I visited the flight-control group at the institute on Tuesday. They study how pilots use motion cues, and they want a hexapod motion flight simulator with a light-aircraft cabin for two. They will build it for their own experiments, three a year for themselves and partner labs. They alter their rigs constantly, so they must be able to add and move things with hand tools.

The crew sits side by side, 180 kg together, with sitting eye heights from 700 to 800 mm. From either seat they want an outside view 150 degrees wide, and straight ahead from 5 degrees below the horizon to 15 above.

From the middle position, each motion on its own: 200 mm each way in surge and sway, 400 mm of heave in all, 12 degrees each way in roll and pitch, 15 in yaw. Heave must reach 300 mm/s. Use is 500 hours a year, indoors and dry.

The bay is 5.5 by 5.5 m with 4.5 m of clear height, and the moving machine must stay inside it. Without crew it may weigh 700 kg. The concrete floor may be drilled, but it isn't flat. The bay has compressed air at 6 bar and a 230 V supply, of which everything on the machine may draw 1.2 kW. The control cabinet, compressor and boarding steps are theirs; the gate on the steps has a two-pole contact that we must use.

At an emergency stop or a power cut the cabin must come down by itself, level, within 30 seconds. No single electrical fault may defeat the stop.

They have about 60,000 euros for materials and bought parts of each machine. The maker is a small metal workshop with two fitters, and at this number there is no money for dies or injection moulds.

# The design

**Lifting half a tonne on 1.2 kW**

I start with the weight. I estimate 362 kg for platform, cabin and view, still to be weighed. With 180 kg of crew that makes 542 kg, or 5.3 kN. Raising it at 300 mm/s takes 5.3 × 0.3 = 1.6 kW, more than the whole supply before any image is lit. Electric screws would need a counterbalance as well as six servo drives, and the budget suffers. The bay has air at 6 bar, so I use catalogue-size air cylinders and let tanks supply the peaks.

The floor joints lie in three pairs on a 1,200 mm radius, the head joints in three pairs at 1,010. In the middle position each leg is 1,729 mm long between joint centres. The required motions, taken singly, need about 1,557 to 1,901. A 400 stroke would leave only 56 mm for combined motions, so I take 600: 1,463 run in and 2,063 run out.

A 63 bore gives 0.6 × π/4 × 63² = 1,870 N. Low down, six legs lift about 6 × 1,870 × 0.77 = 8.6 kN. That carries 5.3 kN while the load is shared fairly evenly, but with an off-centre crew and a tilted platform I estimate that the rear legs would need over 9 bar. Legs of 80 bore would still need over 9 × (63/80)² = 5.6 bar, which leaves almost nothing to steer with. I add an upright cylinder of 100 bore in the middle, good for 4.7 kN, and leave the legs to steer. Together they give 13.3 kN. Sideways I estimate 2 kN, and 2 kN m about each axis, both to be tested.

A long leg wants a stout rod. Over the full 2,063 mm, a 25 mm steel rod buckles at π² × 210,000 × 19,175 / 2,063² = 9.3 kN, five times the thrust. A 20 mm rod would have a factor of two, and barely 1.2 at the safety valve's 10 bar. The leg's piston is 220 long and has a 50 mm stop tube, which keep guide band and bush about 290 mm apart, middle to middle, at full reach. Cushions brake both ends of a leg's stroke. The barrels are sawn from drawn tube; caps, pistons and rods are turned.

Each end has a universal joint with needle bearings and thrust washers, one pattern for all fourteen. The middle cylinder sets the load: 7,850 N at 10 bar. Its 10 mm pin bends over 7.65 mm from ear centre to cross block, so 3,927 × 7.65 / 98 = 306 MPa, where hardened bearing steel yields above 1,500. The forks are milled from 7075. A leg's twist is taken by the rod turning in its bush.

**Coming down level**

Simply venting the cylinders isn't enough: an off-centre platform can pull some legs out while others sink. So each leg has its own 5 litre tank behind a non-return valve. Without current, a sprung valve vents the leg's lower end through a 0.8 mm nozzle, and another feeds tank air to the rod side. At 4.3 bar that pulls with 0.43 × π/4 × (63² − 25²) = 1,130 N. I estimate that the platform pulls with 1,070 N at most. All six legs then end on equal stops, with the heads 191 mm below their standing height. The middle cylinder vents at both ends.

The stop circuit has two channels through two cockpit buttons, the canopy switch, the operator's button and the steps' gate. A safety relay switches two force-guided relays in series, and either one cuts all valve power.

**A frame they can alter**

A welded platform would need a jig for three a year, and every new bracket would mean drilling or welding. Slotted aluminium profile on a 40 mm grid needs only a saw, a drill jig and a tap, and takes a nut anywhere along a slot. Rear beam, front beam and two rails form the upper frame. A 15 mm thrust plate spreads the middle cylinder's force over the middle beam and both rails. A lower deck carries the outrigger for the screen, and its front beam is centred 100 mm behind the upper one, to clear the front legs. Where legs meet base and platform, plates and milled blocks take over.

The base is three feet joined by profile ties, with bonded M16 studs. A levelling screw in each foot sets its height on the uneven floor.

**A view that stays with the eye**

A screen fixed to the floor would save moving weight, but at 12 degrees of pitch the view shifts by 1,720 × tan 12° = 366 mm each way, and the picture would have to chase the cabin. I let the screen ride along: a half circle of 1,720 mm radius, 1,150 high. Three 60-degree sheets are each 1.8 m long and 1 mm thick, rolled and fixed to tube rims. Three short-throw projectors stand on a gantry behind the cabin.

The cabin's strength is in an 8 mm floor, three U-frames of 30 mm steel tube and a 12 mm sill. The floor stands on metal spacers, straight on the beams. ABS shells and a polycarbonate canopy, formed over simple tools, carry only themselves, so no costly moulds are needed. The seats wind up and down through 120 mm in all.

**Lines, assembly, service**

Air runs in 12 mm tube from the tanks over the base and up the legs with slack. Mains, video and data pass through a conduit over a pole, then sag and climb to the deck. The stop cable is tied alongside.

The fitters anchor the base, build the cylinders on the bench and pin them on, then prop the platform and pin it to the legs. Cabin, cage, gantry and screen follow. Valves sit outside the barrels, where a spanner reaches them. The leg tanks stay charged after a dump, and so will the reserves of return air that the descent still needs, so both must be vented by hand before service.

**Against the brief**

- Crew of 180 kg: met on lifting force, 13.3 kN against 5.3; the structure is to be load-tested.
- Eye heights: met, 120 mm of seat travel for a spread of 100.
- View: with the eye 180 mm behind the screen's axis, 168 degrees wide, and 7 below to 20 above the horizon straight ahead. Met by layout; image overlap to be tested.
- Motions: met on length. The legs use 1,557 to 1,901 of their 1,463 to 2,063 mm, the middle cylinder about 1,248 to 1,648 of its 1,101 to 1,851. Gaps are tight: I estimate 20 mm between rear legs and deck and 9 mm at the middle cylinder's upper port, so both are to be checked at low pressure first.
- Heave speed: a leg needs at most 300 × 0.85 = 255 mm/s of its rated 400, and the middle cylinder 300 of its 500. Valve flow is to be tested.
- 500 hours a year: not shown. Wear of seals and bearings and fatigue of forks and welds are still to be worked out, then tested.
- Bay: met for each motion on its own; combined motions are to be tested. Standing, it measures 3.53 × 3.26 × 3.22 m; at full heave it is 3.76 m high under the 4.5, and at 12 degrees of roll it reaches 2.1 m to the side, of 2.75 from the bay's middle.
- Mass: 560 to 620 kg estimated against 700; to be weighed.
- Uneven floor: to be tested. The levelling screws set the height, but feet and middle plate then need packing before their nuts are tightened.
- Hand tools: met for moving things along the slots, but not yet for adding them. The frame's own nuts enter a slot only at its end, so with them alone an addition would need spare nuts left in the slots, or an opened beam end. Each machine therefore needs fifty M8 nuts that swivel in from the front; they aren't in the model yet, and may carry less.
- Air at 6 bar: met for the lift; the sideways force and the moments are to be tested.
- Power: 750 W for projectors, 100 for the amplifier, 10 for the splitter, 120 and 154 for the two 24 V feeds and 12 for the stop circuit, in all 1,146 W at full rating. Supply losses come on top: at 90% efficiency the 286 W at 24 V draw 318, which makes 1,178. A 150 W amplifier would take it to 1,228, over the limit, so I accept the weaker vibration of the smaller one. The 22 W in hand rest on that assumed 90%, so the limit isn't shown to hold: the supplies need 286 / (1,200 − 860) = 84.1%, so ones of at least 85% must be chosen, and the draw is to be tested.
- Descent: missed so far. About 20 seconds are estimated, to be tested, but the pull has only 6% in hand, and a burst tank line can leave the platform tilted. Before anyone rides, each leg needs a reserve of return air that a burst tank line can't empty, with a pull well above 1,070 N. The volume of these reserves, their place and their lines to the legs still have to be worked out.
- Single electrical fault: the two channels cover a fault in the chain or one welded relay; to be tested. A short from live 24 V past both relays isn't covered yet: the layout of board and wiring must rule it out.
- Gate contact: met, it is in the stop circuit.
- Cost: not costed; materials and bought parts must be priced against the 60,000 euros before release. Profile, standard air parts and simple forming tools serve it.

The model doesn't have the legs' reserves of return air or the fifty swivel-in nuts yet.

design.py (build123d, millimetres) builds the pieces and their assembly, and ends with product, the parts list, where each made piece names the folder of its shop programs. Its other words: bodies: what moves as one, the first standing still; joins: how the copies of a body hold; joints: a tree, each at 0 in the pose drawn; stops: copies that meet at the end of a range; loops: pins that close a linkage; cables: drawn only; order: each copy with the way it comes from, and how far; show: about six seconds of the product at work; stands: false if it is held, hung or bolted down; mounted: what a wall, door or bench holds; carries: the load of its use; yearly: how many are made in a year; spec: the ratings, loads, sizes and flows of such a product; drives: what moves each axis; tools: tool points with their payload. Part 1 of 5:

FILE: design.py
"""Pneumatic hexapod flight simulator: six air legs and a middle cylinder carry a two-seat cabin, three projectors and a half-round screen."""
import math
from collections import defaultdict, namedtuple
from contextlib import contextmanager
from functools import cache

from build123d import *


X, Y, Z = Vector(1, 0, 0), Vector(0, 1, 0), Vector(0, 0, 1)
SIDES = (-1, 1)
ON_FLOOR = (Align.CENTER, Align.CENTER, Align.MIN)
EDGE = 0.5  # lead-in on bores, spigots and shaft ends
EDGE_BREAK = 0.3  # on the cut edges of plates that a hand or a cable meets
PITCH = {3: 0.5, 4: 0.7, 5: 0.8, 6: 1, 8: 1.25, 10: 1.5, 12: 1.75, 16: 2}
CLEAR = {3: 3.4, 4: 4.5, 5: 5.5, 6: 6.6, 8: 9, 10: 11, 16: 17.5}
G18, G38, G12 = (9.73, 0.907), (16.66, 1.337), (20.96, 1.814)  # ISO 228 pipe threads G1/8, G3/8, G1/2: diameter, pitch

# Skeleton
FLOOR_CIRCLE = 1200  # radius to each pair of floor joints
FLOOR_PAIR = 75  # half the distance within a pair
FLOOR_JOINT_Z = 150
CORNERS = (-150, -30, 90)  # degrees round the middle
HEAD_CIRCLE = 1010  # radius to each pair of head joints
HEAD_PAIR = 70
HEAD_JOINT_Z = 1415
HEADS = (-90, 30, 150)
PLATFORM_Y = -40  # centre of the head joints as the platform stands
CORNER_TILT = 26  # degrees, inward
HEAD_SPLAY = 35  # degrees, each fork from plumb

# Slotted profile: 40 grid, slot 8, core for M8
GRID = 40
PROFILE_CORNER = 3
CORE = 6.8
SLOT = 8
SLOT_LIP = 3.5
SLOT_WIDE = 20
SLOT_DEEP = 12.5
PROFILE_WALL = 2
CORE_THREAD = 26
NUT_LONG = 22
WASHER = 4  # DIN 6340, under each head that stands over a slot
WASHER_OUT = 23  # reaches the walls of the slot
ANGLE_WIDE = 28
ANGLE_THICK = 5
TUBE = 30  # square tube of the screen frame
TUBE_WALL = 2
TUBE_CORNER = 3
TUBE_BEND = 120
PLUG_LONG = 20  # tapped plug, welded into a tube's end and dressed flush
PLUG_PLAY = 0.3
SLEEVE = 14  # crush sleeve where a screw passes through a tube
SLEEVE_HOLE = 14.2

# Universal joints
FORK_GAP = 44
EAR = 12
EAR_ROUND = 16
THROAT = 40  # from the pin to the floor of the fork
THROAT_CORNER = 5.5
FORK_WIDE = FORK_GAP + 2 * EAR
ANCHOR_HIGH = 56
LEG_FORK_HIGH = 60
ANCHOR_SCREW = 12
COUNTERBORE = 14
COUNTERBORE_DEEP = 8
THICK_PIN = 16
THICK_CUP = 22  # needle cup HK1612
THIN_PIN = 10
THIN_CUP = 14  # needle cup HK1012
CUP_PRESS = 0.03  # comes off the seat: R6, for light alloy
PIN_PLAY = 0.005  # h6
END_PLAY = 0.4  # more than the cross block floats, so that no pin's head takes the thrust
THRUST = 1.5  # thrust washer between the cross block and each ear
THICK_THRUST = 30
THIN_THRUST = 18
CROSS_PLAY = 0.3  # of the block with its two washers, between the ears
CROSS_WIDE = FORK_GAP - 2 * THRUST - CROSS_PLAY
CROSS_THICK = 26
CROSS_CORNER = 7
THICK_HEAD = 22
THICK_HEAD_HIGH = 4
THICK_HEAD_FLATS = 17
PIN_HEAD = 16
PIN_HEAD_HIGH = 3
CLIP_GROOVE = 8  # DIN 6799 clip 8
CLIP_THICK = 1
PIN_TAIL = 3.5
STUD = 16  # M16 x 1.5
STUD_PITCH = 1.5
STUD_LONG = 18
RELIEF = 13.6
RELIEF_WIDE = 3
LOCK_NUT = 8

# Stem under each leg
STEM_STEPS = [(26, 40), (36, 105), (56, 152)]  # diameter, and its upper end from the fork
FLANGE = 10
STEM_HIGH = STEM_STEPS[-1][1] + FLANGE
PILOT = 45
PILOT_HIGH = 3

# Cylinders: bores, ports and screw squares of ISO 15552, the 10 bar series; the rods are one size up, against buckling
WORKING_BAR = 6
MOST_BAR = 10
Air = namedtuple("Air", "name bore stroke piston stop speed rod flats spare barrel cap square screw port neck nut pocket seal nose bumper plate")
# piston, stop: lengths of the piston and the stop tube; spare: rod left outside when it is run in. The legs end the platform's travel both ways, short of the middle cylinder's ends
LEG = Air("Leg", bore=63, stroke=600, piston=220, stop=50, speed=400, rod=25, flats=22, spare=170, barrel=72, cap=75, square=56.5, screw=8, port=G38,
          neck=14, nut=12, pocket=26, seal=33, nose=45, bumper=48, plate=130)
MIDDLE = Air("Middle", bore=100, stroke=750, piston=70, stop=0, speed=500, rod=32, flats=27, spare=20, barrel=108, cap=110, square=89, screw=10, port=G12,
             neck=18, nut=16, pocket=34, seal=40, nose=55, bumper=76, plate=140)
CAP_LONG = 40
SPIGOT = 8
SPIGOT_PLAY = 0.1
NOSE_LONG = 25
PORT_AT = 16
PORT_DEEP = 12
CHAMBER_DEEP = 28
CAP_RING = 2
CAP_GROOVE = 2.8
BUSH_FLANGE = 2
BUSH_PRESS = 0.05
BUSH_OVER = 0.04  # the bore is turned F7, and closes by 0.03 when the bush is pressed in
SEAL_LONG = 8
SEAL_LIP = 3  # the rod seal lies between this wall of the cap and the bush
WIPER_ROOM = 4  # the wall's bore over the rod
SEAL_AT = CAP_LONG + NOSE_LONG - SEAL_LIP - SEAL_LONG
BUSH_LONG = SEAL_AT - CHAMBER_DEEP
ROD_PLAY = 0.04  # f7, over the chrome
CHROME = 0.015
ROD_UNDER = ROD_PLAY + 2 * CHROME  # as the rod is ground, before it is plated
PISTON_PLAY = 0.6
NECK_LONG = 45
STOP_TUBE = LEG.bore - 1  # fills the bore, and so keeps the cushion's air space small
CUP_SEAL = 3.5  # depth of its groove
RING_GROOVE = 5
RINGS_AT = (5, 17)  # from the piston's lower and upper face
BAND = 1.5
BAND_WIDE = 25
BAND_AT = 19
MAGNET_WALL = 5
MAGNET_LONG = 6
NECK_RING = 1.5
BUMPER = 4
BUMPER_SLOT = (6, 2)  # width and depth; they let the air reach the whole face of a seated piston
SPEAR = 32  # at each end of a leg it shuts the cap's chamber, and the trapped air leaves past a needle
SPEAR_LONG = 34
SPEAR_TAPER = 4
CUSHION_SEAL = 42
CUSHION_SEAL_WIDE = 5
BYPASS = 3
BYPASS_AT = 26.5
NEEDLE_SEAT = 2
NEEDLE_THREAD = 8
NEEDLE_ROOM = 13
ROD_THREAD = 32
ROD_FLATS = 12
PISTON_THREAD = 22
BARREL_GROOVE = 5
BARREL_GROOVE_DEEP = 3
BARREL_THREAD = 26
BARREL_LEAD = 0.6

# Valve station on each barrel
SADDLE_APART = 500
SADDLE_THICK = 20
SADDLE_WALL = 14
SADDLE_GAP = 0.5  # lets the screws draw the plate onto the barrel
SADDLE_CORNER = 4.5
VALVE_PLATE_THICK = 6
VALVE_PLATE_LONG = 320
VALVE_PLATE_NECK = 56
VALVE_WIDE = 50
VALVE_LONG = 110
VALVE_HIGH = 55
VALVE_Y = 85
VALVE_HEAD = 70
VALVE_PORTS = 28
VALVE_SCREWS = [(-19, VALVE_Y - 48), (19, VALVE_Y + 48)]
SENSOR_WIDE = 20
SENSOR_HIGH = 14
SENSOR_HEAD = 70
SENSOR_NULL = 50  # blind length next to the head
SENSOR_TAIL = 40  # and at the far end
SENSOR_RELIEF = 2  # clears the caps
ELBOW_REACH = 36
BLOCKER_REACH = 44
ELBOW_MOUTH = 26
TEE_DROP = 50
AIR_TUBE = 12
RETURN_TUBE = 6  # from a leg's tank line to the valve in its upper port
THIRD_PORT = 20  # of the valves in the cylinders' ports, above their seat
SOLENOID = (22, 26, 16)
NOZZLE = {"Leg": 0.8, "Middle": 1.8}  # in that port; they set the speed at which a stopped platform comes down
NIPPLE = 30  # brass fitting at each tank's inlet

# Base
FOOT_IN = 170
FOOT_OUT = 460
FOOT_WIDE = 200
FOOT_THICK = 30
ANCHORS = [(330, -60), (330, 60)]
LEVELLER = 100  # length of the levelling screw
LEVELLER_X = 200
STUD_PROUD = 45
CORNER_LONG = 110
CORNER_THICK = 20
CORNER_SCREW = 44
CHEEK_THICK = 20
CHEEK_SCREWS = (32, 72)
TIE_LONG = 1900
TIE_SCREWS = (885, 930)
TIE_ANGLE = 935
TIE_AT = FLOOR_CIRCLE / 2
TIE_TOP = FOOT_THICK + 2 * GRID
COVER_THICK = 3
COVER_OUT = 650
COVER_IN = 260
COVER_LONG = 1660
BEARER_Y = 310  # under each cover's inner edge
JOIST_X = 465  # from each end of the bearer to the tie
STUB_X = 680  # under each tip of a cover
STUB_LONG = 160
BEARER_FOOT_X = 420
TIE_COVER_SCREWS = [(x, TIE_AT) for x in (-700, 0, 700)]
BEARER_COVER_SCREWS = [(x, BEARER_Y) for x in (-300, 0, 300)]
MIDDLE_PLATE = 260
MIDDLE_PLATE_THICK = 15
MIDDLE_ANCHOR = 100
POLE = 20
POLE_HIGH = 478
POLE_AT = (JOIST_X, BEARER_Y)
POLE_PLATE = 100
POLE_PLATE_THICK = 12
POLE_SCREWS = (35, 65)  # from the pole, along the bearer and along the joist
CONDUIT = 34
BOX_LONG = 310
BOX_WIDE = 120
BOX_HIGH = 75
BOX_WALL = 3
BOX_AT = (-280, 500)
BOX_POST = 12
LID = 5
BOARD_AT = 70  # along the box; the holes, glands and terminals below count from here
BOARD_LONG = 140
BOARD_WIDE = 96
BOARD_THICK = 1.6
BOARD_Z = 12
BOARD_HOLES = [(x, y) for x in (-65, -10, 65) for y in (-43, 43)]
GLAND_Z = 20
LEG_GLANDS = [20 * k for k in range(-3, 4)]
SUPPLY_GLANDS = (-52, 4, 54, 30)  # 24 V, stop circuit, CAN, dump valve
BOX_FEET = 290
LEG_TERMINALS = [17 * k for k in range(-3, 4)]
TERMINAL_Y = 33
CHAIN_PLUG = (-26, TERMINAL_Y)  # the cockpit's stop chain
CHAIN_GLAND = (30, 52)  # y and z, in the box's end
RELAY_PLUG = (-3, 22)
PLUG_HIGH = 9  # of their sockets
RELAY_AT = -80  # the safety relay, along the box
RELAY = (105, 100, 22.5)
RELAY_SCREWS = (118, 60)
RELAY_LUG = 2
PALLET_LONG = 1200
PALLET_WIDE = 600
PALLET_HIGH = 144
PALLET_AT = (-40, -935)
TRAY_LONG = 1180
TRAY_WIDE = 660
TRAY_THICK = 6
TRAY_AT = (-50, -890)
TRAY_TIES = (-560, 500)
TRAY_SCREWS = (1130, 480)
SPACER = 20
SPACER_WALL = 5
TANK = 140
TANK_LONG = 420
TANK_PITCH = 148
TANKS = 6
TANK_X = -275
TANK_Y = -935
TANK_AXIS = 105
TANK_BOSS = 12
TANK_DISH = 0.18  # depth of each end, as a share of the diameter
TANK_SEAM = 2  # radius of the weld bead round each end
VESSEL = 150
VESSEL_LONG = 450
VESSEL_X = -455
VESSEL_Y = -950
TANK_SCREW = 24
DUMP_AT = (-365, -595)
DUMP_LONG = 140
DUMP_WIDE = 64
DUMP_HIGH = 95
DUMP_SCREW = 50
DUMP_PORT = (12, 20, 45)  # length of its push-in ports; their y and z
DUCT_LONG = 850
DUCT_WIDE = 100
DUCT_HIGH = 45
DUCT_AT = (690, -830)
DUCT_TURN = -62

# Platform
REAR_Y = PLATFORM_Y - HEAD_CIRCLE
FRONT_Y = PLATFORM_Y + HEAD_CIRCLE / 2
FRAME_Z = 1520  # underside of the rear beam, top of the front beam
FRAME_WIDE = 1330
FRONT_BEAM_LONG = 1580
DECK_Z = 1150
DECK_REAR_Y = -700
INNER_X = 260
RAIL_X = 302
DECK_TOP = DECK_Z + 1.5 * GRID
DECK_FRONT_Y = FRONT_Y - 2.5 * GRID  # behind all that the front legs sweep
SIDE_X = FRAME_WIDE / 2 - GRID / 2
HANGER_X = SIDE_X - 1.5 * GRID
HANGER_Y = DECK_FRONT_Y - GRID
BLOCK_X = 555  # between the front beam and each hanger with its brace
BLOCK_LONG = 240
BLOCK_SCREW = 100
BOARD_X = SIDE_X - 2 * GRID
SIDE_BOARD_SCREW_Y = 220
NOSE_BOARDS = ((440, 225), (320, 433))  # (x, length)
NOSE_MITRE = 60
BRACE_TOP = (505, FRAME_Z - 1.5 * GRID)
BRACE_FOOT = (330, DECK_Z + GRID)
OUTRIGGER_LONG = 2000
OUTRIGGER_Y = -505
SIDE_PLATE_THICK = 10
SIDE_PLATE_FRONT = -530
SIDE_PLATE_KNEE = 1245
SIDE_PLATE_SCREWS_Y = (-650, -570)
YOKE_WIDE = 560
YOKE_WINDOW = 340
YOKE_THICK = 6
YOKE_RADIUS = 9
YOKE_TOP = 60
YOKE_FOOT = 130
YOKE_WEB = 70
YOKE_CORNER = 12
YOKE_SCREWS = (195, 255)
HEAD_HIGH = 70
HEAD_THICK = 70
HEAD_SCREW = (30, 70)
HEAD_SCREWS = [s * y for s in SIDES for y in HEAD_SCREW]
HEAD_PLATE_WIDE = 236
HEAD_PLATE_HIGH = 150
HEAD_PLATE_CUT = 58
HEAD_PLATE_THICK = 6
HEAD_PLATE_SCREWS = [(-35, -22), (35, -22)]
BRACKET_THICK = 15
BRACKET_SCREWS = (600, 760)
THRUST_PLATE_WIDE = 80
THRUST_PLATE_THICK = 15
THRUST_BEAM_SCREWS = (-180, -60, 60, 180)
THRUST_RAIL_SCREW = 25
CAP_THICK = 4
CAP_PEG = 8

# Gantry and projectors
GANTRY_X = 345
GANTRY_Y = REAR_Y + GRID
GANTRY_FOOT = 1400
GANTRY_TOP = 2620
SHELF_LONG = 1336
SHELF_Y = -760
SHELF_PLATE_WIDE = 920
SHELF_PLATE_THICK = 6
SHELF_SCREWS_Y = (-930, -800)
KNEE_BAR = 110
KNEE_BAR_WIDE = 20
KNEE_BAR_THICK = 5
POST_BLOCK = (40, 60, 20)  # on the outer side of each post
POST_BLOCK_Z = 2445
PROJECTORS = [(-400, -860, -50), (0, -970, 0), (400, -860, 50)]  # (x, y, turn)
PROJECTOR_DIP = 12  # degrees
PROJECTOR_WIDE = 280
PROJECTOR_DEEP = 200
PROJECTOR_HIGH = 56
PROJECTOR_SCREWS = (190, 110)
MOUNT_FOOT_HIGH = 60
MOUNT_HEAD_HIGH = 95
MOUNT_FLANGE = 4
MOUNT_SCREW = 37
CRADLE_WIDE = 290
CRADLE_DEEP = 170
CRADLE_THICK = 2
WING = 55
WING_ANGLE = 50
SPLITTER_AT = (-175, -870)
SPLITTER_SCREW = 30

# Screen
SCREEN_R = 1720
SCREEN_Y = -340
SCREEN_FOOT = 1990
SCREEN_TOP = 3140
SCREEN_THICK = 1
SCREEN_BREAK = 0.2  # on its cut edges
SEGMENT = 60  # degrees of each of its three sheets
SEGMENT_GAP = 0.02
TAPE = 0.1  # adhesive tape between sheet and rim
RIM_WIDE = 40
RIM_END = 30
RIM_R = SCREEN_R + SCREEN_THICK + TAPE + RIM_WIDE / 2
POST_Y = SCREEN_Y - RIM_END - GRID / 2
KNEE_X = 1516
KNEE_Z = 1840
STRUT_X = 967
STRUT_BOLT_X = 880
RIB_X = 815
RIB_BOLT_Y = 500
RIB_FOOT_Y = 575
RIB_KNEE = 75
STAY_X = 607
STAY_Y = SHELF_Y - (GRID + TUBE) / 2
STAY_KNEE_Z = 2845
STAY_SLOPE = 50
ROOF_GAP = 560  # half the width of the opening over the cabin
ROOF_GAP_Y = 600
CLOTH = 1.5
SKIRT_CLOTH = 0.5
SKIRT_APEX = (930, -500, 1295)
SKIRT_LEAD = 20
APRON_X = 330
APRON_FOOT = (690, 560)
APRON_KNEE = 0.3

# Cabin; its own x runs forward from the cut, z up from the sill
CABIN_Y = -850
SILL_Z = 2060
CABIN_STEP = 350
CABIN_ROWS = [(585, 540, 535, 4), (585, 530, 535, 4), (568, 480, 535, 4), (530, 380, 535, 3.1), (480, 215, 530, 2.6), (410, 80, 330, 2.4)]  # half width, crown, belly and its exponent
CABIN_LONG = CABIN_STEP * (len(CABIN_ROWS) - 1)
CROWN_FULL = 2.6  # exponent of the sections above the sill
CABIN_DRAFT = 3  # degrees
HOOP_LONG = 248
ARCH_THICK = 18
ARCH_LAP = 12  # the hoop lies in a rebate
ARCH_DEEP = {0: 35, 20: 35, 40: 45, 55: 60, 68: 66, 78: 84, 90: 92}  # by degrees round from the sill
CROWN_COVER = [(55, 462), (70, 534)]  # half width and height over the sill, at its foot and its top
CROWN_COVER_THICK = 3
CROWN_SCREWS = [(s * 45, 474) for s in SIDES]
COWL_START = 1400
BOND = 0.1  # glue line
DOOR_GAP = 4
BUTT = 0.18  # glued seam between canopy and cowl
TUB_WALL = 5
TOP_WALL = 3.5
FIREWALL = 5
SKIN_STATIONS = [CABIN_STEP * k / 4 for k in range(-1, 4 * len(CABIN_ROWS) - 2)]  # the skin and its forming tools run on one station past each end
RUNOUT = 20  # of the rebates, past their ends
SILL_THICK = 12
SILL_EDGE = 5  # what shows of it; the rest is rebated, and the shell is bonded over it
LAP = SILL_THICK - SILL_EDGE
LAP_BOND = 0.4
REBATE = 10
SILL_WIDE = 62
LID_WIDE = 44  # of the canopy's frame
SILL_LIP = 2
SILL_CROSS = 70
LIFT_TAB = (20, 100)  # at each rear corner of the canopy's frame: how far out, how long
HINGE_X = 100
HINGE_Z = 35
HINGE_Y = 300
HINGE_WIDE = 120
HINGE_KNUCKLE = 60
HINGE_BARREL = 20
HINGE_THICK = 5
HINGE_ROWS = (48, 75)  # of screws, each way from the pin
HINGE_LEAF = HINGE_ROWS[1] + 10
HINGE_SCREW = 45
CANOPY_OPEN = 34  # degrees
LATCH_X = 370
LATCH_Z = -75
LATCH_LEVER = 200
LATCH_Y = 555  # the plane of its hook
LATCH_CASE = 19  # from the hook to the middle of the case
LATCH_SCREW = 20
LATCH_SPINDLE = 12
LATCH_OUT = 35  # from the hook to the outer lever
LATCH_CATCH = 45  # above the spindle
LATCH_TURN = 35  # degrees
STRIKER_X = 6  # puts the catch plumb over the spindle
STRIKER_HOLE = 24
HANDLE_X = 520
HANDLE_LONG = 120
HANDLE_IN = 32  # from the skin
SWITCH_X = 700  # the canopy's interlock, in the right sill
SWITCH_IN = 29  # from the skin
SWITCH_THREAD = (12, 1)
SWITCH_SUNK = 1  # the faces of switch and magnet, each in its plate
SWITCH_TAIL = 25
FRAMES = {"Rear frame": (-820, RAIL_X, 390, 235), "Middle frame": (PLATFORM_Y, 270, 360, 260), "Front frame": (FRONT_Y + GRID / 2, 135, 230, 375)}  # y, x of its screws, x of the lower bend, height of the upper bend
FRAME_IN = 42  # from the skin at the sill to the middle of the tube
FLOOR_SPACER = 32
SPACER_HOLE = 24  # in the tub
ACCESS_HOLE = 20  # in the tub, under each screw that goes in from below
FLOOR_Z = FRAME_Z + FLOOR_SPACER
FLOOR_THICK = 8
FLOOR_SIDE = [(325, CABIN_Y), (325, -200), (295, -25), (170, 510)]
SEAT_X = 255
SEAT_Y = -520
SEAT_SCREW = RAIL_X - SEAT_X  # the outer runner lies over the rail
SEAT_SCREWS_Y = (70, 300)
SEAT_RUNNER = 20
SEAT_BASE = 40
SEAT_TRAVEL = (-50, 70)  # up and down, for sitting eye heights from 690 to 810
SEAT_POST = (160, 30)  # the height adjuster, in the seat's back
SEAT_POST_Y = -72
SEAT_GUIDE = 60
SEAT_PAN = [(SEAT_BASE - SEAT_TRAVEL[0], 150), (140, 185)]  # z, half width; a median eye lies 75 over the panel's brow
SEAT_PAN_Y = (-50, 400)
SEAT_ROWS = [(SEAT_PAN[0][0], 175, -44, 53), (230, 212, -86, 58), (360, 220, -126, 60), (490, 214, -165, 55), (610, 186, -198, 50), (735, 136, -228, 44), (858, 100, -252, 36)]  # z, half width, y, half depth
SEAT_TOP_ROUND = 26
STICK_Y = -125
PEDAL_Y = 360  # straight ahead of each seat
FOOTBOARD_HIGH = 100  # over the floor, where the tub is wide enough for four heels
FOOTBOARD_SIDE = [(90, 135), (90, -20), (460, -20), (410, 200), (352, 465)]  # from the notch for the panel's posts
FOOTBOARD_POST = 20
FOOTBOARD_POSTS = [(s * x, y) for s in SIDES for x, y in ((250, 20), (200, 220), (165, 405))]
LEAD_HOLE = 16
CONSOLE_Y = -360
CONTROL_SCREW = 30
PANEL_Y = 50
PANEL_BROW = [(475, SILL_Z), (470, 2180), (440, 2270), (370, 2322), (255, 2354), (130, 2370), (0, 2375)]  # x, z
PANEL_FOOT = 1950  # of its middle
PANEL_KNEES = (90, 2020)  # its lower edge, from this x outward
PANEL_THICK = 3
PANEL_POST_X = 40
PANEL_SCREWS_Z = (1980, 2300)
DISPLAYS_X = (-250, 60)
DISPLAY_Z = 2130
DISPLAY_SCREWS = 100  # VESA 100
BREAKERS_AT = (320, 2100)
BREAKERS = (180, 140, 14)
BREAKER_GRID = (22, 26, 7, 5)  # pitches and counts
STOPS_AT = [(290, 2200), (0, 2270)]  # x, z

# Cage behind the seats
CAGE_Y = -880
CAGE_FOOT = FRAME_Z + GRID
CAGE_POST_X = 560
CAGE_POST = 40
CAGE_POST_TOP = 1860
CAGE_TUBE = 25
CAGE_WALL = 1.5
NODE_Z = 2020
CAGE_SLOPE = 21
UPRIGHT_X = 380
TOP_BAR_Z = 2445
TOP_BAR_LONG = 900
CROSS_TUBE = 32
CROSS_TUBE_Z = 1700
BACK_STAY = 25
SIDE_STAY = 16
SIDE_STAY_Z = 1810
LUG_LONG = 45
LUG_THICK = 8
STAY_FOOT_LONG = 90
STAY_FOOT_THICK = 8
STAY_FOOT_SCREW = HEAD_SCREW[0]  # the middle foot shares two screws with the rear head
KNUCKLE = 36
KNUCKLE_HIGH = 28
MODULES_X = (-385, 0, 385)
MODULE_SCREW = 45
MODULE_HIGH = 115
SHAKER_X = -380
AMPLIFIER_X = -548
DISTRIBUTOR_X = 400
UNIT_SCREW = 70


def sin(a):
    return math.sin(math.radians(a))


def cos(a):
    return math.cos(math.radians(a))


def tan(a):
    return math.tan(math.radians(a))


def frame(origin, z=Z, x=None):
    return Location(Plane(origin=origin, x_dir=x, z_dir=z))


def spot(place, *point):
    return (place * Pos(*point)).position


def heading(place, way):
    return spot(place, way) - place.position


def grid(wide, deep, z=0):
    return [(i * wide / 2, j * deep / 2, z) for i in SIDES for j in SIDES]


def outline(points, plane=Plane.XY, corner=0):
    with BuildSketch(plane) as s:
        Polygon(*points, align=None)
        if corner:
            fillet(s.vertices(), corner)
    return s.sketch


def half_section(outside, inside=None):
    """The section of a turned piece from its outside and its bore, each as (diameter, z) with z rising."""
    inside = inside or [(0, outside[0][1]), (0, outside[-1][1])]
    return outline([(d / 2, z) for d, z in [*outside, *inside[::-1]]], Plane.XZ)


def groove(d, root, z, wide):
    return [(d, z), (root, z), (root, z + wide), (d, z + wide)]


DRILLING = []  # the holes of the piece last built, for the drill jig


def sink_holes(points, way, section, **job):
    cutter = Solid.revolve(Face(Wire.make_polygon([(d / 2, 0, z) for d, z in section])), 360, Axis.Z)
    add([frame(p, Vector(way)) * cutter for p in points], mode=Mode.SUBTRACT)
    DRILLING.extend(dict(at=tuple(Vector(p)), along=tuple(Vector(way)), **job) for p in points)


def drilled(points, way, d, depth, countersink=0, reamed=False, blind=False):
    """Holes that enter at the points and run along way."""
    mouth = [(countersink, 0), (d, (countersink - d) / 2)] if countersink else [(d, 0)]
    sink_holes(points, way, [(0, 0), *mouth, (d, depth), (0, depth + 0.3 * d * blind)], d=d, depth=depth, countersink=countersink, reamed=reamed, blind=blind)


def tapped(points, way, d, depth, pitch=None, through=False, drill_to=None):
    """Threads at the major diameter; in a blind one the tap drill goes three pitches further."""
    pitch = pitch or PITCH[d]
    core = round(d - pitch + 0.01, 1)
    end = depth if through else drill_to or depth + 3 * pitch
    floor = [(0, depth)] if through else [(core, depth), (core, end), (0, end + 0.3 * core)]
    sink_holes(points, way, [(0, 0), (d, 0), (d, depth), *floor], d=core, depth=end, tap=d, pitch=pitch, tap_depth=depth, blind=not through)


def cells(n):
    return [GRID * (k - (n - 1) / 2) for k in range(n)]


@cache
def profile(wide, high):
    """Slotted profile of wide x high cells, across x."""
    half, under, floor = GRID / 2, GRID / 2 - SLOT_LIP, GRID / 2 - SLOT_DEEP
    shoulder = SLOT_WIDE / 2 + PROFILE_WALL
    slot = [(half + 1, SLOT / 2), (under, SLOT / 2), (under, SLOT_WIDE / 2), (shoulder, SLOT_WIDE / 2), (floor, floor - PROFILE_WALL)]
    void = [(half, half - PROFILE_WALL), (shoulder, half - PROFILE_WALL), *slot[3:]]
    with BuildSketch(Plane.YZ) as s:
        RectangleRounded(wide * GRID, high * GRID, PROFILE_CORNER)
        for y in cells(wide):
            for z in cells(high):
                with Locations((y, z)):
                    Circle(CORE / 2, mode=Mode.SUBTRACT)
                    for turn in range(0, 360, 90):
                        inner = abs(y + GRID * cos(turn)) < wide * half and abs(z + GRID * sin(turn)) < high * half
                        side = void if inner else slot
                        Polygon(*side, *[(u, -v) for u, v in side[::-1]], rotation=turn, align=None, mode=Mode.SUBTRACT)
        chamber = half - PROFILE_WALL - shoulder
        with GridLocations(wide * GRID - 2 * PROFILE_WALL - chamber, high * GRID - 2 * PROFILE_WALL - chamber, 2, 2):
            Rectangle(chamber, chamber, mode=Mode.SUBTRACT)
        if wide > 1 and high > 1:
            Rectangle(2 * SLOT_DEEP, 2 * SLOT_DEEP, mode=Mode.SUBTRACT)
    return s.sketch


def beam(long, wide, high, across=(), upright=(), ends=(), cores=None):
    """A length of profile along x. across: (x, z) of M8 clearance holes along y; upright: (x, y) of those along z; ends: those whose cores are tapped."""
    with BuildPart() as p:
        extrude(profile(wide, high), long / 2, both=True)
        if across:
            drilled([(x, -wide * GRID / 2, z) for x, z in across], Y, CLEAR[8], wide * GRID)
        if upright:
            drilled([(x, y, high * GRID / 2) for x, y in upright], -Z, CLEAR[8], high * GRID)
        for end in ends:
            tapped([(end * long / 2, y, z) for y, z in cores or [(y, z) for y in cells(wide) for z in cells(high)]], -end * X, 8, CORE_THREAD)
    return p.part


def tube_section(plane, wide, high, wall=TUBE_WALL):
    with BuildSketch(plane) as s:
        if high:
            RectangleRounded(wide, high, TUBE_CORNER)
            RectangleRounded(wide - 2 * wall, high - 2 * wall, TUBE_CORNER - wall, mode=Mode.SUBTRACT)
        else:
            Circle(wide / 2)
            Circle(wide / 2 - wall, mode=Mode.SUBTRACT)
    return s.sketch


Cut = namedtuple("Cut", "wide high wall long start end")  # a sawn tube along x from 0; round if high is 0; mitres lean the cuts toward +y


def sawn_tube(cut):
    with BuildPart() as p:
        extrude(tube_section(Plane.YZ.offset(-2 * cut.wide), cut.wide, cut.high, cut.wall), cut.long + 4 * cut.wide)
        split(bisect_by=Plane((0, 0, 0), z_dir=(cos(cut.start), -sin(cut.start), 0)))
        split(bisect_by=Plane((cut.long, 0, 0), z_dir=(-cos(cut.end), sin(cut.end), 0)))
    return p.part


def bent_tube(corners):
    """Square tube bent in the XZ plane through the corners (x, z)."""
    with BuildLine() as path:
        FilletPolyline(*[(x, 0, z) for x, z in corners], radius=TUBE_BEND)
    first = Vector(corners[1][0] - corners[0][0], 0, corners[1][1] - corners[0][1])
    with BuildPart() as p:
        sweep(tube_section(Plane((corners[0][0], 0, corners[0][1]), Y, first), TUBE, TUBE), path.wire())
    return p.part


def folded(corners, thick, radius, plane):
    """The edge of a bent sheet whose middle runs through the corners."""
    with BuildSketch(plane) as s:
        with BuildLine():
            FilletPolyline(*corners, radius=radius + thick / 2)
        trace(line_width=thick)
    return s.sketch


def cut_edges(sheet, thick):
    """Where the cut faces of a sheet meet its two sides."""
    across = [e for e in sheet.edges() if abs(e.length - thick) < 0.01]
    return [e for f in sheet.faces() if any(e in across for e in f.edges()) for e in f.edges() if e not in across]


# ---------------------------------------------------------------- standard parts

def make_screw(d, long):
    head, key = {3: (5.5, 2.5), 4: (7, 3), 5: (8.5, 4), 6: (10, 5), 8: (13, 6), 10: (16, 8)}[d]
    with BuildPart() as p:
        revolve(half_section([(d - 1, -long), (d, EDGE - long), (d, 0), (head, 0), (head, 0.9 * d), (0.9 * head, d)]), Axis.Z)
        with BuildSketch(Plane.XY.offset(d)):
            RegularPolygon(key / 2, 6, major_radius=False)
        extrude(amount=-0.55 * d, mode=Mode.SUBTRACT)
    return p.part


def make_button_screw(d, long):
    head, key = {4: (7.6, 2.5), 5: (9.5, 3), 6: (10.5, 4), 8: (14, 5)}[d]
    with BuildPart() as p:
        revolve(half_section([(d - 1, -long), (d, EDGE - long), (d, 0), (head, 0), (head, 0.1 * d), (0.85 * head, 0.3 * d), (0.45 * head, 0.55 * d)]), Axis.Z)
        with BuildSketch(Plane.XY.offset(0.55 * d)):
            RegularPolygon(key / 2, 6, major_radius=False)
        extrude(amount=-0.35 * d, mode=Mode.SUBTRACT)
    return p.part


def make_countersunk_screw(d, long):
    with BuildPart() as p:
        revolve(half_section([(d - 1, -long), (d, EDGE - long), (d, -0.62 * d), (2.24 * d, 0)]), Axis.Z)
        with BuildSketch():
            RegularPolygon(0.31 * d, 6, major_radius=False)
        extrude(amount=-0.45 * d, mode=Mode.SUBTRACT)
    return p.part


def make_wood_screw(d, long):
    with BuildPart() as p:
        revolve(half_section([(0.4, -long), (d, 1.2 * d - long), (d, -d / 2), (2 * d, 0)]), Axis.Z)
        Box(d, 1, 2, mode=Mode.SUBTRACT)
        Box(1, d, 2, mode=Mode.SUBTRACT)
    return p.part


def make_hexagon_bolt(d, long):
    with BuildPart() as p:
        with BuildSketch():
            RegularPolygon(0.75 * d, 6, major_radius=False)
        extrude(amount=0.625 * d)
        with Locations((0, 0, -long)):
            Cylinder(d / 2, long, align=ON_FLOOR)
    return p.part


def make_nut(d, flats, high):
    with BuildPart() as p:
        with BuildSketch():
            RegularPolygon(flats / 2, 6, major_radius=False)
        extrude(amount=high)
        revolve(half_section([(flats - 0.2, 0), (1.2 * flats, 0.07 * flats), (1.2 * flats, high - 0.07 * flats), (flats - 0.2, high)], [(d, 0), (d, high)]), Axis.Z, mode=Mode.INTERSECT)
    return p.part


def ring(out, bore, high, broken=None):
    """broken: the diameter whose edges are chamfered."""
    def side(d, way):
        return [(d + way, 0), (d, EDGE), (d, high - EDGE), (d + way, high)] if d == broken else [(d, 0), (d, high)]

    with BuildPart() as p:
        revolve(half_section(side(out, -2 * EDGE), side(bore, 2 * EDGE)), Axis.Z)
    return p.part


def make_o_ring(bore, cord):
    with BuildPart() as p:
        Torus((bore + cord) / 2, cord / 2)
    return p.part


def make_slot_nut():
    side = [(SLOT_WIDE / 2 - 1, -SLOT_LIP), (SLOT_WIDE / 2 - 1, -8), (5.3, EDGE - SLOT_DEEP)]
    with BuildPart() as p:
        extrude(outline([*side, *[(-y, z) for y, z in side[::-1]]], Plane.YZ), NUT_LONG / 2, both=True)
        Cylinder(4, 2 * SLOT_DEEP, mode=Mode.SUBTRACT)
    return p.part


def make_end_cap(high):
    with BuildPart() as p:
        with BuildSketch():
            RectangleRounded(high * GRID, GRID, PROFILE_CORNER)
        extrude(amount=CAP_THICK)
        with Locations(*[(x, 0, -CAP_PEG) for x in cells(high)]):
            Cylinder((CORE + 0.1) / 2, CAP_PEG, align=ON_FLOOR)
    return p.part


def make_tube_cap():
    with BuildPart() as p:
        with BuildSketch():
            RectangleRounded(CAGE_TUBE, CAGE_TUBE, TUBE_CORNER)
        extrude(amount=CAP_THICK)
        with BuildSketch():
            RectangleRounded(CAGE_TUBE - 2 * CAGE_WALL + 0.1, CAGE_TUBE - 2 * CAGE_WALL + 0.1, TUBE_CORNER)
        extrude(amount=-2 * CAP_PEG)
    return p.part


def make_washer():
    return ring(WASHER_OUT, 8.4, WASHER)


def make_angle_bracket():
    """Its legs run along x and y, with a web at each edge."""
    with BuildPart() as p:
        extrude(outline([(0, 0), (GRID, 0), (GRID, ANGLE_THICK), (ANGLE_THICK, GRID), (0, GRID)]), ANGLE_WIDE / 2, both=True)
        with Locations((ANGLE_THICK, ANGLE_THICK)):
            Box(GRID, GRID, ANGLE_WIDE - 6, align=(Align.MIN, Align.MIN, Align.CENTER), mode=Mode.SUBTRACT)
        drilled([(GRID / 2, 0, 0)], Y, CLEAR[8], ANGLE_THICK)
        drilled([(0, GRID / 2, 0)], X, CLEAR[8], ANGLE_THICK)
    return p.part


# ---------------------------------------------------------------- plugs of the tubes

def plug(wide, high):
    with BuildPart() as p:
        with BuildSketch():
            RectangleRounded(wide - 2 * TUBE_WALL - PLUG_PLAY, high - 2 * TUBE_WALL - PLUG_PLAY, 2)
        extrude(amount=-PLUG_LONG)
        tapped([(0, 0, 0)], -Z, 8, PLUG_LONG, through=True)
    return p.part


def make_rim_plug():
    return plug(RIM_WIDE, TUBE)


def make_roof_plug():
    return plug(RIM_WIDE, TUBE)


def make_post_plug():
    return plug(CAGE_POST, CAGE_POST)


def make_frame_plug():
    return plug(TUBE, TUBE)


# ---------------------------------------------------------------- universal joints and stems

def fork(high, cup):
    """Two ears about a pin along x, on a base at z = -high."""
    with BuildPart() as p:
        with BuildSketch(Plane.YZ):
            Circle(EAR_ROUND)
            Rectangle(2 * EAR_ROUND, high, align=(Align.CENTER, Align.MAX))
        extrude(amount=FORK_WIDE / 2, both=True)
        with BuildSketch(Plane.XZ):
            RectangleRounded(FORK_GAP, 2 * THROAT, THROAT_CORNER)
        extrude(amount=EAR_ROUND, both=True, mode=Mode.SUBTRACT)
        for s in SIDES:
            drilled([(s * FORK_WIDE / 2, 0, 0)], -s * X, cup - CUP_PRESS, EAR, countersink=cup + 2 * EDGE, reamed=True)
    return p.part


def make_anchor_fork():
    with BuildPart() as p:
        add(fork(ANCHOR_HIGH, THICK_CUP))
        drilled([(s * ANCHOR_SCREW, 0, -ANCHOR_HIGH) for s in SIDES], Z, CLEAR[8], ANCHOR_HIGH - THROAT)
        drilled([(s * ANCHOR_SCREW, 0, -THROAT - COUNTERBORE_DEEP) for s in SIDES], Z, COUNTERBORE, 2 * COUNTERBORE_DEEP)
    return p.part


def make_leg_fork():
    with BuildPart() as p:
        add(fork(LEG_FORK_HIGH, THIN_CUP))
        tapped([(0, 0, -LEG_FORK_HIGH)], Z, STUD, LEG_FORK_HIGH - THROAT, STUD_PITCH, through=True)
    return p.part


def cross_outline():
    with BuildSketch() as s:
        Rectangle(CROSS_WIDE, CROSS_WIDE)
        chamfer(s.vertices(), CROSS_CORNER)
    return s.sketch


def make_cross_block():
    with BuildPart() as p:
        extrude(cross_outline(), CROSS_THICK / 2, both=True)
        drilled([(CROSS_WIDE / 2, 0, 0)], -X, THICK_PIN, CROSS_WIDE, countersink=THICK_PIN + 2 * EDGE, reamed=True)
        drilled([(0, CROSS_WIDE / 2, 0)], -Y, THIN_PIN, CROSS_WIDE, countersink=THIN_PIN + 2 * EDGE, reamed=True)
    return p.part


def make_thrust_washer(pin, out):
    return ring(out, pin + 0.3, THRUST)


PIN_END = (FORK_WIDE + END_PLAY) / 2


def thick_pin_profile(stock=0):
    d, lead, top = THICK_PIN - PIN_PLAY + stock, 1 + stock / 2, PIN_END + THICK_HEAD_HIGH
    return [(d - 2 * lead, -FORK_WIDE / 2), (d, lead - FORK_WIDE / 2), *groove(d, d - stock - 0.6, PIN_END - 1.5, 1.5)[:3], (THICK_HEAD, PIN_END), (THICK_HEAD, top - EDGE), (THICK_HEAD - 1, top)]


def make_thick_pin():
    """The thin pin passes through it, and so holds it in the cross block. The head sets the depth of that hole, and the flats show its way."""
    with BuildPart() as p:
        revolve(half_section(thick_pin_profile()), Axis.Z)
        with Locations(*[(0, s * THICK_HEAD_FLATS, PIN_END) for s in SIDES]):
            Box(THICK_HEAD, THICK_HEAD_FLATS, THICK_HEAD_HIGH, align=ON_FLOOR, mode=Mode.SUBTRACT)
        drilled([(0, THICK_PIN / 2, 0)], -Y, THIN_PIN + 0.2, THICK_PIN)
    return p.part


def thin_pin_profile(stock=0):
    d, end = THIN_PIN - PIN_PLAY + stock, PIN_END
    return [(d - stock - 1, -end - PIN_TAIL), (d, EDGE + stock / 2 - end - PIN_TAIL), *groove(d, CLIP_GROOVE, -end - CLIP_THICK - 0.05, CLIP_THICK + 0.05), *groove(d, d - stock - 0.6, end - 1.5, 1.5)[:3],
            (PIN_HEAD, end), (PIN_HEAD, end + PIN_HEAD_HIGH - EDGE), (PIN_HEAD - 1, end + PIN_HEAD_HIGH)]


def make_thin_pin():
    with BuildPart() as p:
        revolve(half_section(thin_pin_profile()), Axis.Z)
    return p.part


def make_needle_cup(pin, cup):
    return ring(cup, pin + 0.03, EAR, cup)


def make_clip():
    with BuildPart() as p:
        with BuildSketch():
            Circle(CLIP_GROOVE)
            Circle(CLIP_GROOVE / 2, mode=Mode.SUBTRACT)
            Polygon((0, -3.3), (9, -2.6), (9, 2.6), (0, 3.3), align=None, mode=Mode.SUBTRACT)
        extrude(amount=CLIP_THICK)
    return p.part


def stud_profile(z, long):
    """An M16 x 1.5 stud with its relief, under a shoulder at z."""
    return [(RELIEF, z - long), (STUD, z - long + (STUD - RELIEF) / 2), *groove(STUD, RELIEF, z - RELIEF_WIDE, RELIEF_WIDE)[:3]]


STEM_SHOULDER = ROD_THREAD - LEG_FORK_HIGH + THROAT


def stem_profile():
    """z = 0 on the fork's base."""
    top, over, starts = STEM_HIGH + PILOT_HIGH, 1.5 * LEG.cap, [STEM_SHOULDER, *[z for _, z in STEM_STEPS]]
    steps = [q for (d, end), start in zip(STEM_STEPS, starts) for q in ((d - 2, start), (d, start + 1), (d, end))]
    return [*stud_profile(STEM_SHOULDER, ROD_THREAD), *steps, (over, starts[-1]), (over, STEM_HIGH), (PILOT - 0.05, STEM_HIGH), (PILOT - 0.05, top - EDGE), (PILOT - 1.05, top)]


def cap_bar(c, z, long):
    """The square bar that caps and flanges are turned from."""
    with BuildSketch(Plane.XY.offset(z)) as s:
        RectangleRounded(c.cap, c.cap, (c.cap - c.square) / 2)
    return extrude(s.sketch, long, mode=Mode.INTERSECT)


def make_stem():
    """Locked in the floor fork by a nut, it keeps the barrel's valve on top; the rod takes up the leg's twist."""
    with BuildPart() as p:
        revolve(half_section(stem_profile()), Axis.Z)
        cap_bar(LEG, -ROD_THREAD, ROD_THREAD + STEM_HIGH + PILOT_HIGH)
        drilled(grid(LEG.square, LEG.square, STEM_HIGH), -Z, CLEAR[LEG.screw], FLANGE)
    return p.part


# ---------------------------------------------------------------- cylinders

def barrel_long(c):
    return c.stroke + c.stop + c.piston + 2 * (SPIGOT + BUMPER)


def barrel_section(c):
    with BuildSketch() as s:
        RectangleRounded(c.barrel, c.barrel, (c.barrel - c.square) / 2)
        Circle(c.bore / 2, mode=Mode.SUBTRACT)
        with PolarLocations(c.barrel / 2, 4):
            with GridLocations(0, round(0.55 * c.bore), 1, 2):
                Rectangle(2 * BARREL_GROOVE_DEEP, BARREL_GROOVE, mode=Mode.SUBTRACT)
    return s.sketch


def barrel(c):
    with BuildPart() as p:
        extrude(barrel_section(c), barrel_long(c))
        with Locations(Location(), Location((0, 0, barrel_long(c)), (180, 0, 0))):  # lead-in for the seals
            Cone(c.bore / 2 + BARREL_LEAD, c.bore / 2 - BARREL_LEAD, 4 * BARREL_LEAD, align=ON_FLOOR, mode=Mode.SUBTRACT)
        tapped(grid(c.square, c.square), Z, c.screw, BARREL_THREAD)
        tapped(grid(c.square, c.square, barrel_long(c)), -Z, c.screw, BARREL_THREAD)
    return p.part


def chamber(c):
    return c.seal + 3


def cap_profile(c, kind):
    """z = 0 on the barrel's end, the spigot below it. kind: "front", "rear" (takes the stem's pilot) or "stud" (screws into a fork)."""
    spigot, over, top = c.bore - SPIGOT_PLAY, 1.5 * c.cap, CAP_LONG + NOSE_LONG
    outside = [(spigot - 1, -SPIGOT), (spigot, EDGE - SPIGOT), *groove(spigot, c.bore - 1.5 * CAP_RING, -(SPIGOT + CAP_GROOVE) / 2, CAP_GROOVE), (spigot, 0), (over, 0), (over, CAP_LONG)]
    inside = [(chamber(c) + 1, -SPIGOT), (chamber(c), EDGE - SPIGOT), (chamber(c), CHAMBER_DEEP)]
    if kind == "front":
        seat = [(c.seal + 1, CHAMBER_DEEP), (c.seal, CHAMBER_DEEP + EDGE), (c.seal, top - SEAL_LIP)]
        lip = [(c.rod + WIPER_ROOM, top - SEAL_LIP), (c.rod + WIPER_ROOM, top - EDGE), (c.rod + WIPER_ROOM + 1, top)]
        return [*outside, (c.nose, CAP_LONG), (c.nose, top - 1), (c.nose - 2, top)], [*inside, *seat, *lip]
    if kind == "rear":
        floor = CAP_LONG - PILOT_HIGH - EDGE
        return outside, [*inside, (0, CHAMBER_DEEP), (0, floor), (PILOT, floor), (PILOT, CAP_LONG - EDGE), (PILOT + 1, CAP_LONG)]
    return [*outside, *[(d, CAP_LONG - z) for d, z in stud_profile(0, STUD_LONG)[::-1]]], [*inside, (0, CHAMBER_DEEP), (0, CAP_LONG + STUD_LONG)]


def cap(c, kind):
    with BuildPart() as p:
        revolve(half_section(*cap_profile(c, kind)), Axis.Z)
        cap_bar(c, -SPIGOT, SPIGOT + CAP_LONG + NOSE_LONG)
        if c is LEG:
            with Locations((0, 0, -CUSHION_SEAL_WIDE)):
                Cylinder(CUSHION_SEAL / 2, CUSHION_SEAL_WIDE, align=ON_FLOOR, mode=Mode.SUBTRACT)
        drilled(grid(c.square, c.square, CAP_LONG), -Z, CLEAR[c.screw], CAP_LONG)
        tapped([(c.cap / 2, 0, PORT_AT)], -X, c.port[0], PORT_DEEP, c.port[1], drill_to=c.cap / 2 - chamber(c) / 3)
        if c is LEG:  # the cushion's way out, from the piston past the needle into the chamber
            drilled([(-BYPASS_AT, 0, -SPIGOT)], Z, BYPASS, SPIGOT + PORT_AT, blind=True)
            drilled([(-c.cap / 2, 0, PORT_AT)], X, NEEDLE_SEAT, (c.cap - chamber(c)) / 2 + EDGE)
            tapped([(-c.cap / 2, 0, PORT_AT)], X, 6, NEEDLE_THREAD, drill_to=NEEDLE_ROOM)
    return p.part


def make_cushion_seal():
    """Its lip lets air in past the spear, and not out."""
    with BuildPart() as p:
        revolve(half_section([(CUSHION_SEAL + 0.3, 0), (CUSHION_SEAL + 0.3, CUSHION_SEAL_WIDE)], [(SPEAR - 0.6, 0), (SPEAR + 2, CUSHION_SEAL_WIDE)]), Axis.Z)
    return p.part


def make_needle():
    with BuildPart() as p:
        revolve(half_section([(0.8, -NEEDLE_ROOM - 2), (3, 2 - NEEDLE_ROOM), (3, 2 - NEEDLE_THREAD), (6, 2 - NEEDLE_THREAD), (6, 3)]), Axis.Z)
        with Locations((0, 0, 3)):
            Box(6, 1, 3, mode=Mode.SUBTRACT)
    return p.part


def band_root(c):
    return c.bore - SPIGOT_PLAY - 2 * BAND


def ring_root(c):
    return c.bore - 2 * CUP_SEAL


def magnet_bore(c):
    return c.bore - 3 - 2 * MAGNET_WALL


def magnet_at(c):
    return c.piston - MAGNET_LONG - 1


def rings_at(c):
    return RINGS_AT[0], c.piston - RINGS_AT[1]

def piston_profile(c):
    d, step, top, floor = c.bore - PISTON_PLAY, magnet_bore(c) - 0.1, c.piston, c.piston - NECK_LONG
    grooves, recess = sorted([(BAND_AT, band_root(c), BAND_WIDE), *[(z, ring_root(c), RING_GROOVE) for z in rings_at(c)]]), top - 0.8 * NECK_RING
    spear = [(SPEAR - 2, -SPEAR_LONG), (SPEAR, SPEAR_TAPER - SPEAR_LONG), (SPEAR, 0)] * (c is LEG)
    return ([*spear, (d - 2, 0), (d, 1), *[q for z, root, wide in grooves for q in groove(d, root, z, wide)], (d, magnet_at(c)), (step, magnet_at(c)), (step, top - EDGE), (step - 1, top)],
            [(c.pocket, -SPEAR_LONG * (c is LEG)), (c.pocket, floor), (c.neck, floor), (c.neck, recess), (c.neck + 2.6 * NECK_RING, recess), (c.neck + 2.6 * NECK_RING, top)])


def stop_tube_profile():
    top = LEG.stop + SPEAR_LONG
    return ([(STOP_TUBE - 1, 0), (STOP_TUBE, EDGE), (STOP_TUBE, LEG.stop - EDGE), (STOP_TUBE - 1, LEG.stop), (SPEAR, LEG.stop), (SPEAR, top - SPEAR_TAPER), (SPEAR - 2, top)],
            [(LEG.rod + 1, 0), (LEG.rod, EDGE), (LEG.rod, top)])


def make_stop_tube():
    """With the long piston it keeps the guide band well back from the bush; it carries the front spear."""
    with BuildPart() as p:
        revolve(half_section(*stop_tube_profile()), Axis.Z)
    return p.part


def piston(c):
    with BuildPart() as p:
        revolve(half_section(*piston_profile(c)), Axis.Z)
    return p.part


def rod_long(c):
    """From the piston's face to the shoulder under the fork."""
    return c.stroke + c.stop + BUMPER + SPIGOT + CAP_LONG + NOSE_LONG + c.spare


def rod_profile(c, stock=0):
    d, top, seat = c.rod - ROD_UNDER + stock, rod_long(c), -NECK_LONG
    root, neck = c.nut - 1.5 * PITCH[c.nut], c.neck - 0.03
    return [(root, seat - PISTON_THREAD), (c.nut, seat - PISTON_THREAD + (c.nut - root) / 2), *groove(c.nut, root, seat, 4)[:3], (neck, seat + 4), (neck, 0), (d, 0), (d, top - 1), (d - 1, top),
            *groove(STUD, RELIEF, top, RELIEF_WIDE)[1:], (STUD, top + ROD_THREAD - (STUD - RELIEF) / 2), (RELIEF, top + ROD_THREAD)]


def rod(c):
    with BuildPart() as p:
        revolve(half_section(rod_profile(c)), Axis.Z)
        with Locations(*[(0, s * c.flats, rod_long(c) - ROD_FLATS) for s in SIDES]):  # spanner flats
            Box(c.rod, c.flats, ROD_FLATS, align=ON_FLOOR, mode=Mode.SUBTRACT)
    return p.part


def bush_profile(c):
    d, bore = c.seal + BUSH_PRESS, c.rod + BUSH_OVER
    return ([(d - 1, -BUSH_LONG), (d, 1 - BUSH_LONG), (d, 0), (chamber(c) - EDGE, 0), (chamber(c) - EDGE, BUSH_FLANGE)],
            [(bore + 1, -BUSH_LONG), (bore, EDGE - BUSH_LONG), (bore, BUSH_FLANGE - EDGE), (bore + 1, BUSH_FLANGE)])


def bush(c):
    with BuildPart() as p:
        revolve(half_section(*bush_profile(c)), Axis.Z)
    return p.part


def make_rod_seal(c):
    with BuildPart() as p:
        revolve(half_section([(c.seal + 0.8, 0), (c.seal + 0.4, SEAL_LONG), (c.rod + WIPER_ROOM - 1, SEAL_LONG), (c.rod + 1, SEAL_LONG + SEAL_LIP)],
                             [(c.rod - 1.4, 0), (c.rod + 0.6, 3), (c.rod + 0.6, SEAL_LONG), (c.rod - 0.6, SEAL_LONG + SEAL_LIP)]), Axis.Z)
    return p.part


def make_cup_seal(c):
    """Its two lips look along z, toward the air that spreads them."""
    root, wall, high = ring_root(c) / 2, c.bore / 2, RING_GROOVE - 0.5
    with BuildPart() as p:
        revolve(outline([(root, 0), (wall - 0.4, 0), (wall + 0.4, high), (wall - 0.8, high), ((root + wall) / 2, high / 2), (root + 0.9, high), (root - 0.3, high)], Plane.XZ), Axis.Z)
    return p.part


def make_guide_band(c):
    with BuildPart() as p:
        add(ring(band_root(c) + 2 * BAND, band_root(c), BAND_WIDE))
        with Locations((c.bore / 2, 0, 0)):
            Box(8, 1.5, 3 * BAND_WIDE, mode=Mode.SUBTRACT)
    return p.part


def make_magnet(c):
    return ring(magnet_bore(c) + 2 * MAGNET_WALL, magnet_bore(c), MAGNET_LONG, magnet_bore(c))


def make_bumper(c):
    with BuildPart() as p:
        add(ring(c.bumper, chamber(c) + 2, BUMPER))
        with PolarLocations(0, 2, angular_range=180):
            Box(c.bumper, *BUMPER_SLOT, align=ON_FLOOR, mode=Mode.SUBTRACT)
    return p.part


def saddle_screw(c):
    return (c.barrel + SADDLE_WALL) / 2


def saddle_outline(c):
    """A U round the barrel, open to +y, with a notch that holds the position sensor."""
    half = c.barrel / 2
    with BuildSketch() as s:
        with Locations((0, half - SADDLE_GAP)):
            Rectangle(c.barrel + 2 * SADDLE_WALL, c.barrel + SENSOR_HIGH + SADDLE_WALL - SADDLE_GAP, align=(Align.CENTER, Align.MAX))
        chamfer(s.vertices().group_by(Axis.Y)[0], SADDLE_WALL)
        with Locations((0, half)):
            RectangleRounded(c.barrel + 0.1, 2 * c.barrel, SADDLE_CORNER, mode=Mode.SUBTRACT)
        with Locations((0, -half)):
            RectangleRounded(SENSOR_WIDE + 0.1, 2 * SENSOR_HIGH, SADDLE_CORNER, mode=Mode.SUBTRACT)
    return s.sketch


def saddle(c):
    with BuildPart() as p:
        extrude(saddle_outline(c), SADDLE_THICK / 2, both=True)
        tapped([(s * saddle_screw(c), c.barrel / 2 - SADDLE_GAP, 0) for s in SIDES], -Y, 6, 17)
    return p.part


def valve_plate(c):
    with BuildPart() as p:
        with BuildSketch():
            RectangleRounded(c.plate, VALVE_PLATE_LONG, 8)
            Rectangle(VALVE_PLATE_NECK, SADDLE_APART)
            with GridLocations(0, SADDLE_APART, 1, 2):
                RectangleRounded(c.barrel + 2 * SADDLE_WALL + 8, SADDLE_THICK + 16, 4)
            with Locations(grid(2 * saddle_screw(c), SADDLE_APART)):
                Circle(CLEAR[6] / 2, mode=Mode.SUBTRACT)
        extrude(amount=VALVE_PLATE_THICK)
        tapped([(x, y, VALVE_PLATE_THICK) for x, y in VALVE_SCREWS], -Z, 4, VALVE_PLATE_THICK, through=True)
    return p.part


def make_leg_barrel():
    return barrel(LEG)


def make_middle_barrel():
    return barrel(MIDDLE)


def make_leg_front_cap():
    return cap(LEG, "front")


def make_middle_front_cap():
    return cap(MIDDLE, "front")


def make_leg_rear_cap():
    return cap(LEG, "rear")


def make_middle_rear_cap():
    return cap(MIDDLE, "stud")


def make_leg_piston():
    return piston(LEG)


def make_middle_piston():
    return piston(MIDDLE)


def make_leg_rod():
    return rod(LEG)


def make_middle_rod():
    return rod(MIDDLE)


def make_leg_bush():
    return bush(LEG)


def make_middle_bush():
    return bush(MIDDLE)


def make_leg_saddle():
    return saddle(LEG)


def make_middle_saddle():
    return saddle(MIDDLE)


def make_leg_valve_plate():
    return valve_plate(LEG)


def make_middle_valve_plate():
    return valve_plate(MIDDLE)


VALVE_END = VALVE_Y - VALVE_LONG / 2 - VALVE_HEAD
VALVE_TAPS = [*[((s * VALVE_WIDE / 2, VALVE_Y + k * VALVE_PORTS, VALVE_HIGH / 2), -s * X, G38) for s in SIDES for k in SIDES], ((0, VALVE_Y, VALVE_HIGH), -Z, G38),
              *[((0, VALVE_Y + k * (VALVE_PORTS + 4), VALVE_HIGH), -Z, G18) for k in SIDES], ((0, VALVE_END, VALVE_HIGH / 2), Y, (12, 1))]
FITTING_THREAD = 9


def make_valve():
    with BuildPart() as p:
        with Locations((0, VALVE_Y, 0)):
            Box(VALVE_WIDE, VALVE_LONG, VALVE_HIGH, align=ON_FLOOR)
        with Locations((0, VALVE_END + VALVE_HEAD / 2, 0)):
            Box(VALVE_WIDE - 6, VALVE_HEAD, VALVE_HIGH + 8, align=ON_FLOOR)
        chamfer(p.edges().filter_by(Axis.Y).group_by(Axis.Z)[-1], 4)
        drilled([(x, y, VALVE_HIGH) for x, y in VALVE_SCREWS], -Z, CLEAR[4], VALVE_HIGH)
        for at, way, (d, _) in VALVE_TAPS:
            drilled([at], way, d, FITTING_THREAD + 2)
    return p.part


def fitting(thread, body):
    """A male thread under z = 0 and a turned body above it."""
    with BuildPart() as p:
        revolve(half_section([(thread, -FITTING_THREAD), (thread, 0), *body]), Axis.Z)
    return p.part


def make_elbow(thread=G38, reach=ELBOW_REACH, mouths=(1,), drop=0):
    """Push-in fitting for 12 mm tube; its mouths look along x."""
    flats = round(thread[0] + 4)
    with BuildPart() as p:
        add(fitting(thread[0], [(flats, 0), (flats, 8), (15, 8), (15, reach)]))
        with Locations((0, -drop, reach)):
            Box(21, 21, 21)
        if drop:
            with Locations((0, 8 - drop / 2, reach)):
                Cylinder(8, drop + 4, rotation=(90, 0, 0))
        for s in mouths:
            with BuildSketch(Plane((s * 8, -drop, reach), z_dir=s * X)):
                Circle(10)
            extrude(amount=ELBOW_MOUTH - 8)
            drilled([(s * ELBOW_MOUTH, -drop, reach)], -s * X, AIR_TUBE + 0.2, 14)
    return p.part


def make_tee():
    return make_elbow(mouths=SIDES, drop=TEE_DROP)


def make_safety_valve():
    """Its stem ends the line of tees."""
    with BuildPart() as p:
        revolve(half_section([(AIR_TUBE + 0.2, -14), (AIR_TUBE + 0.2, 0), (22, 0), (22, 8), (18, 8), (18, 36), (12, 36), (12, 44)]), Axis.Z)
        drilled([(0, 9, 16)], -Y, 6, 18)  # vents
    return p.part


def small_port(z, side, push_in=True):
    """A boss on a fitting: a push-in port for the return tube, or else a silencer."""
    with Locations((side * ELBOW_MOUTH / 2, 0, z)):
        Cylinder(RETURN_TUBE, ELBOW_MOUTH, rotation=(0, 90, 0))
    if push_in:
        drilled([(side * ELBOW_MOUTH, 0, z)], -side * X, RETURN_TUBE + 0.2, 12)


def make_supply_tee():
    """On a leg's valve; the return tube leaves it ahead of the spool."""
    with BuildPart() as p:
        add(make_elbow())
        small_port(ELBOW_REACH, -1)
    return p.part


def port_valve(c, fed):
    """A sprung 3/2 valve in a cylinder's port. With current it joins the cylinder to the 12 mm tube; without, to its third port, through a nozzle."""
    with BuildPart() as p:
        add(make_elbow(c.port, BLOCKER_REACH))
        with Locations((0, 0, THIRD_PORT)):
            Box(*SOLENOID)
        small_port(THIRD_PORT, 1 if fed else -1, fed)
    return p.part


def make_blocking_valve(c):
    """Its third port vents."""
    return port_valve(c, False)


def make_return_valve():
    """Its third port takes air from the leg's tank, which draws the rod in."""
    return port_valve(LEG, True)


def make_nipple():
    with BuildPart() as p:
        add(fitting(G38[0], [(21, 0), (21, NIPPLE)]))
        with BuildSketch():
            RegularPolygon(11, 6, major_radius=False)
        extrude(amount=12)
        drilled([(0, 0, NIPPLE)], -Z, G38[0], FITTING_THREAD + 2)
    return p.part


def make_check_valve():
    """Keeps a leg's tank charged when the line is dumped."""
    with BuildPart() as p:
        add(make_nipple())
        with Locations((0, 10, 6)):
            Cylinder(4, 16, rotation=(90, 0, 0))  # vent screw, for service
    return p.part


def make_silencer():
    return fitting(G38[0], [(21, 0), (21, 7), (18, 7), (15, 34)])


def make_pressure_sensor():
    return fitting(G18[0], [(17, 0), (17, 8), (15, 8), (15, 30), (9, 30), (9, 38)])
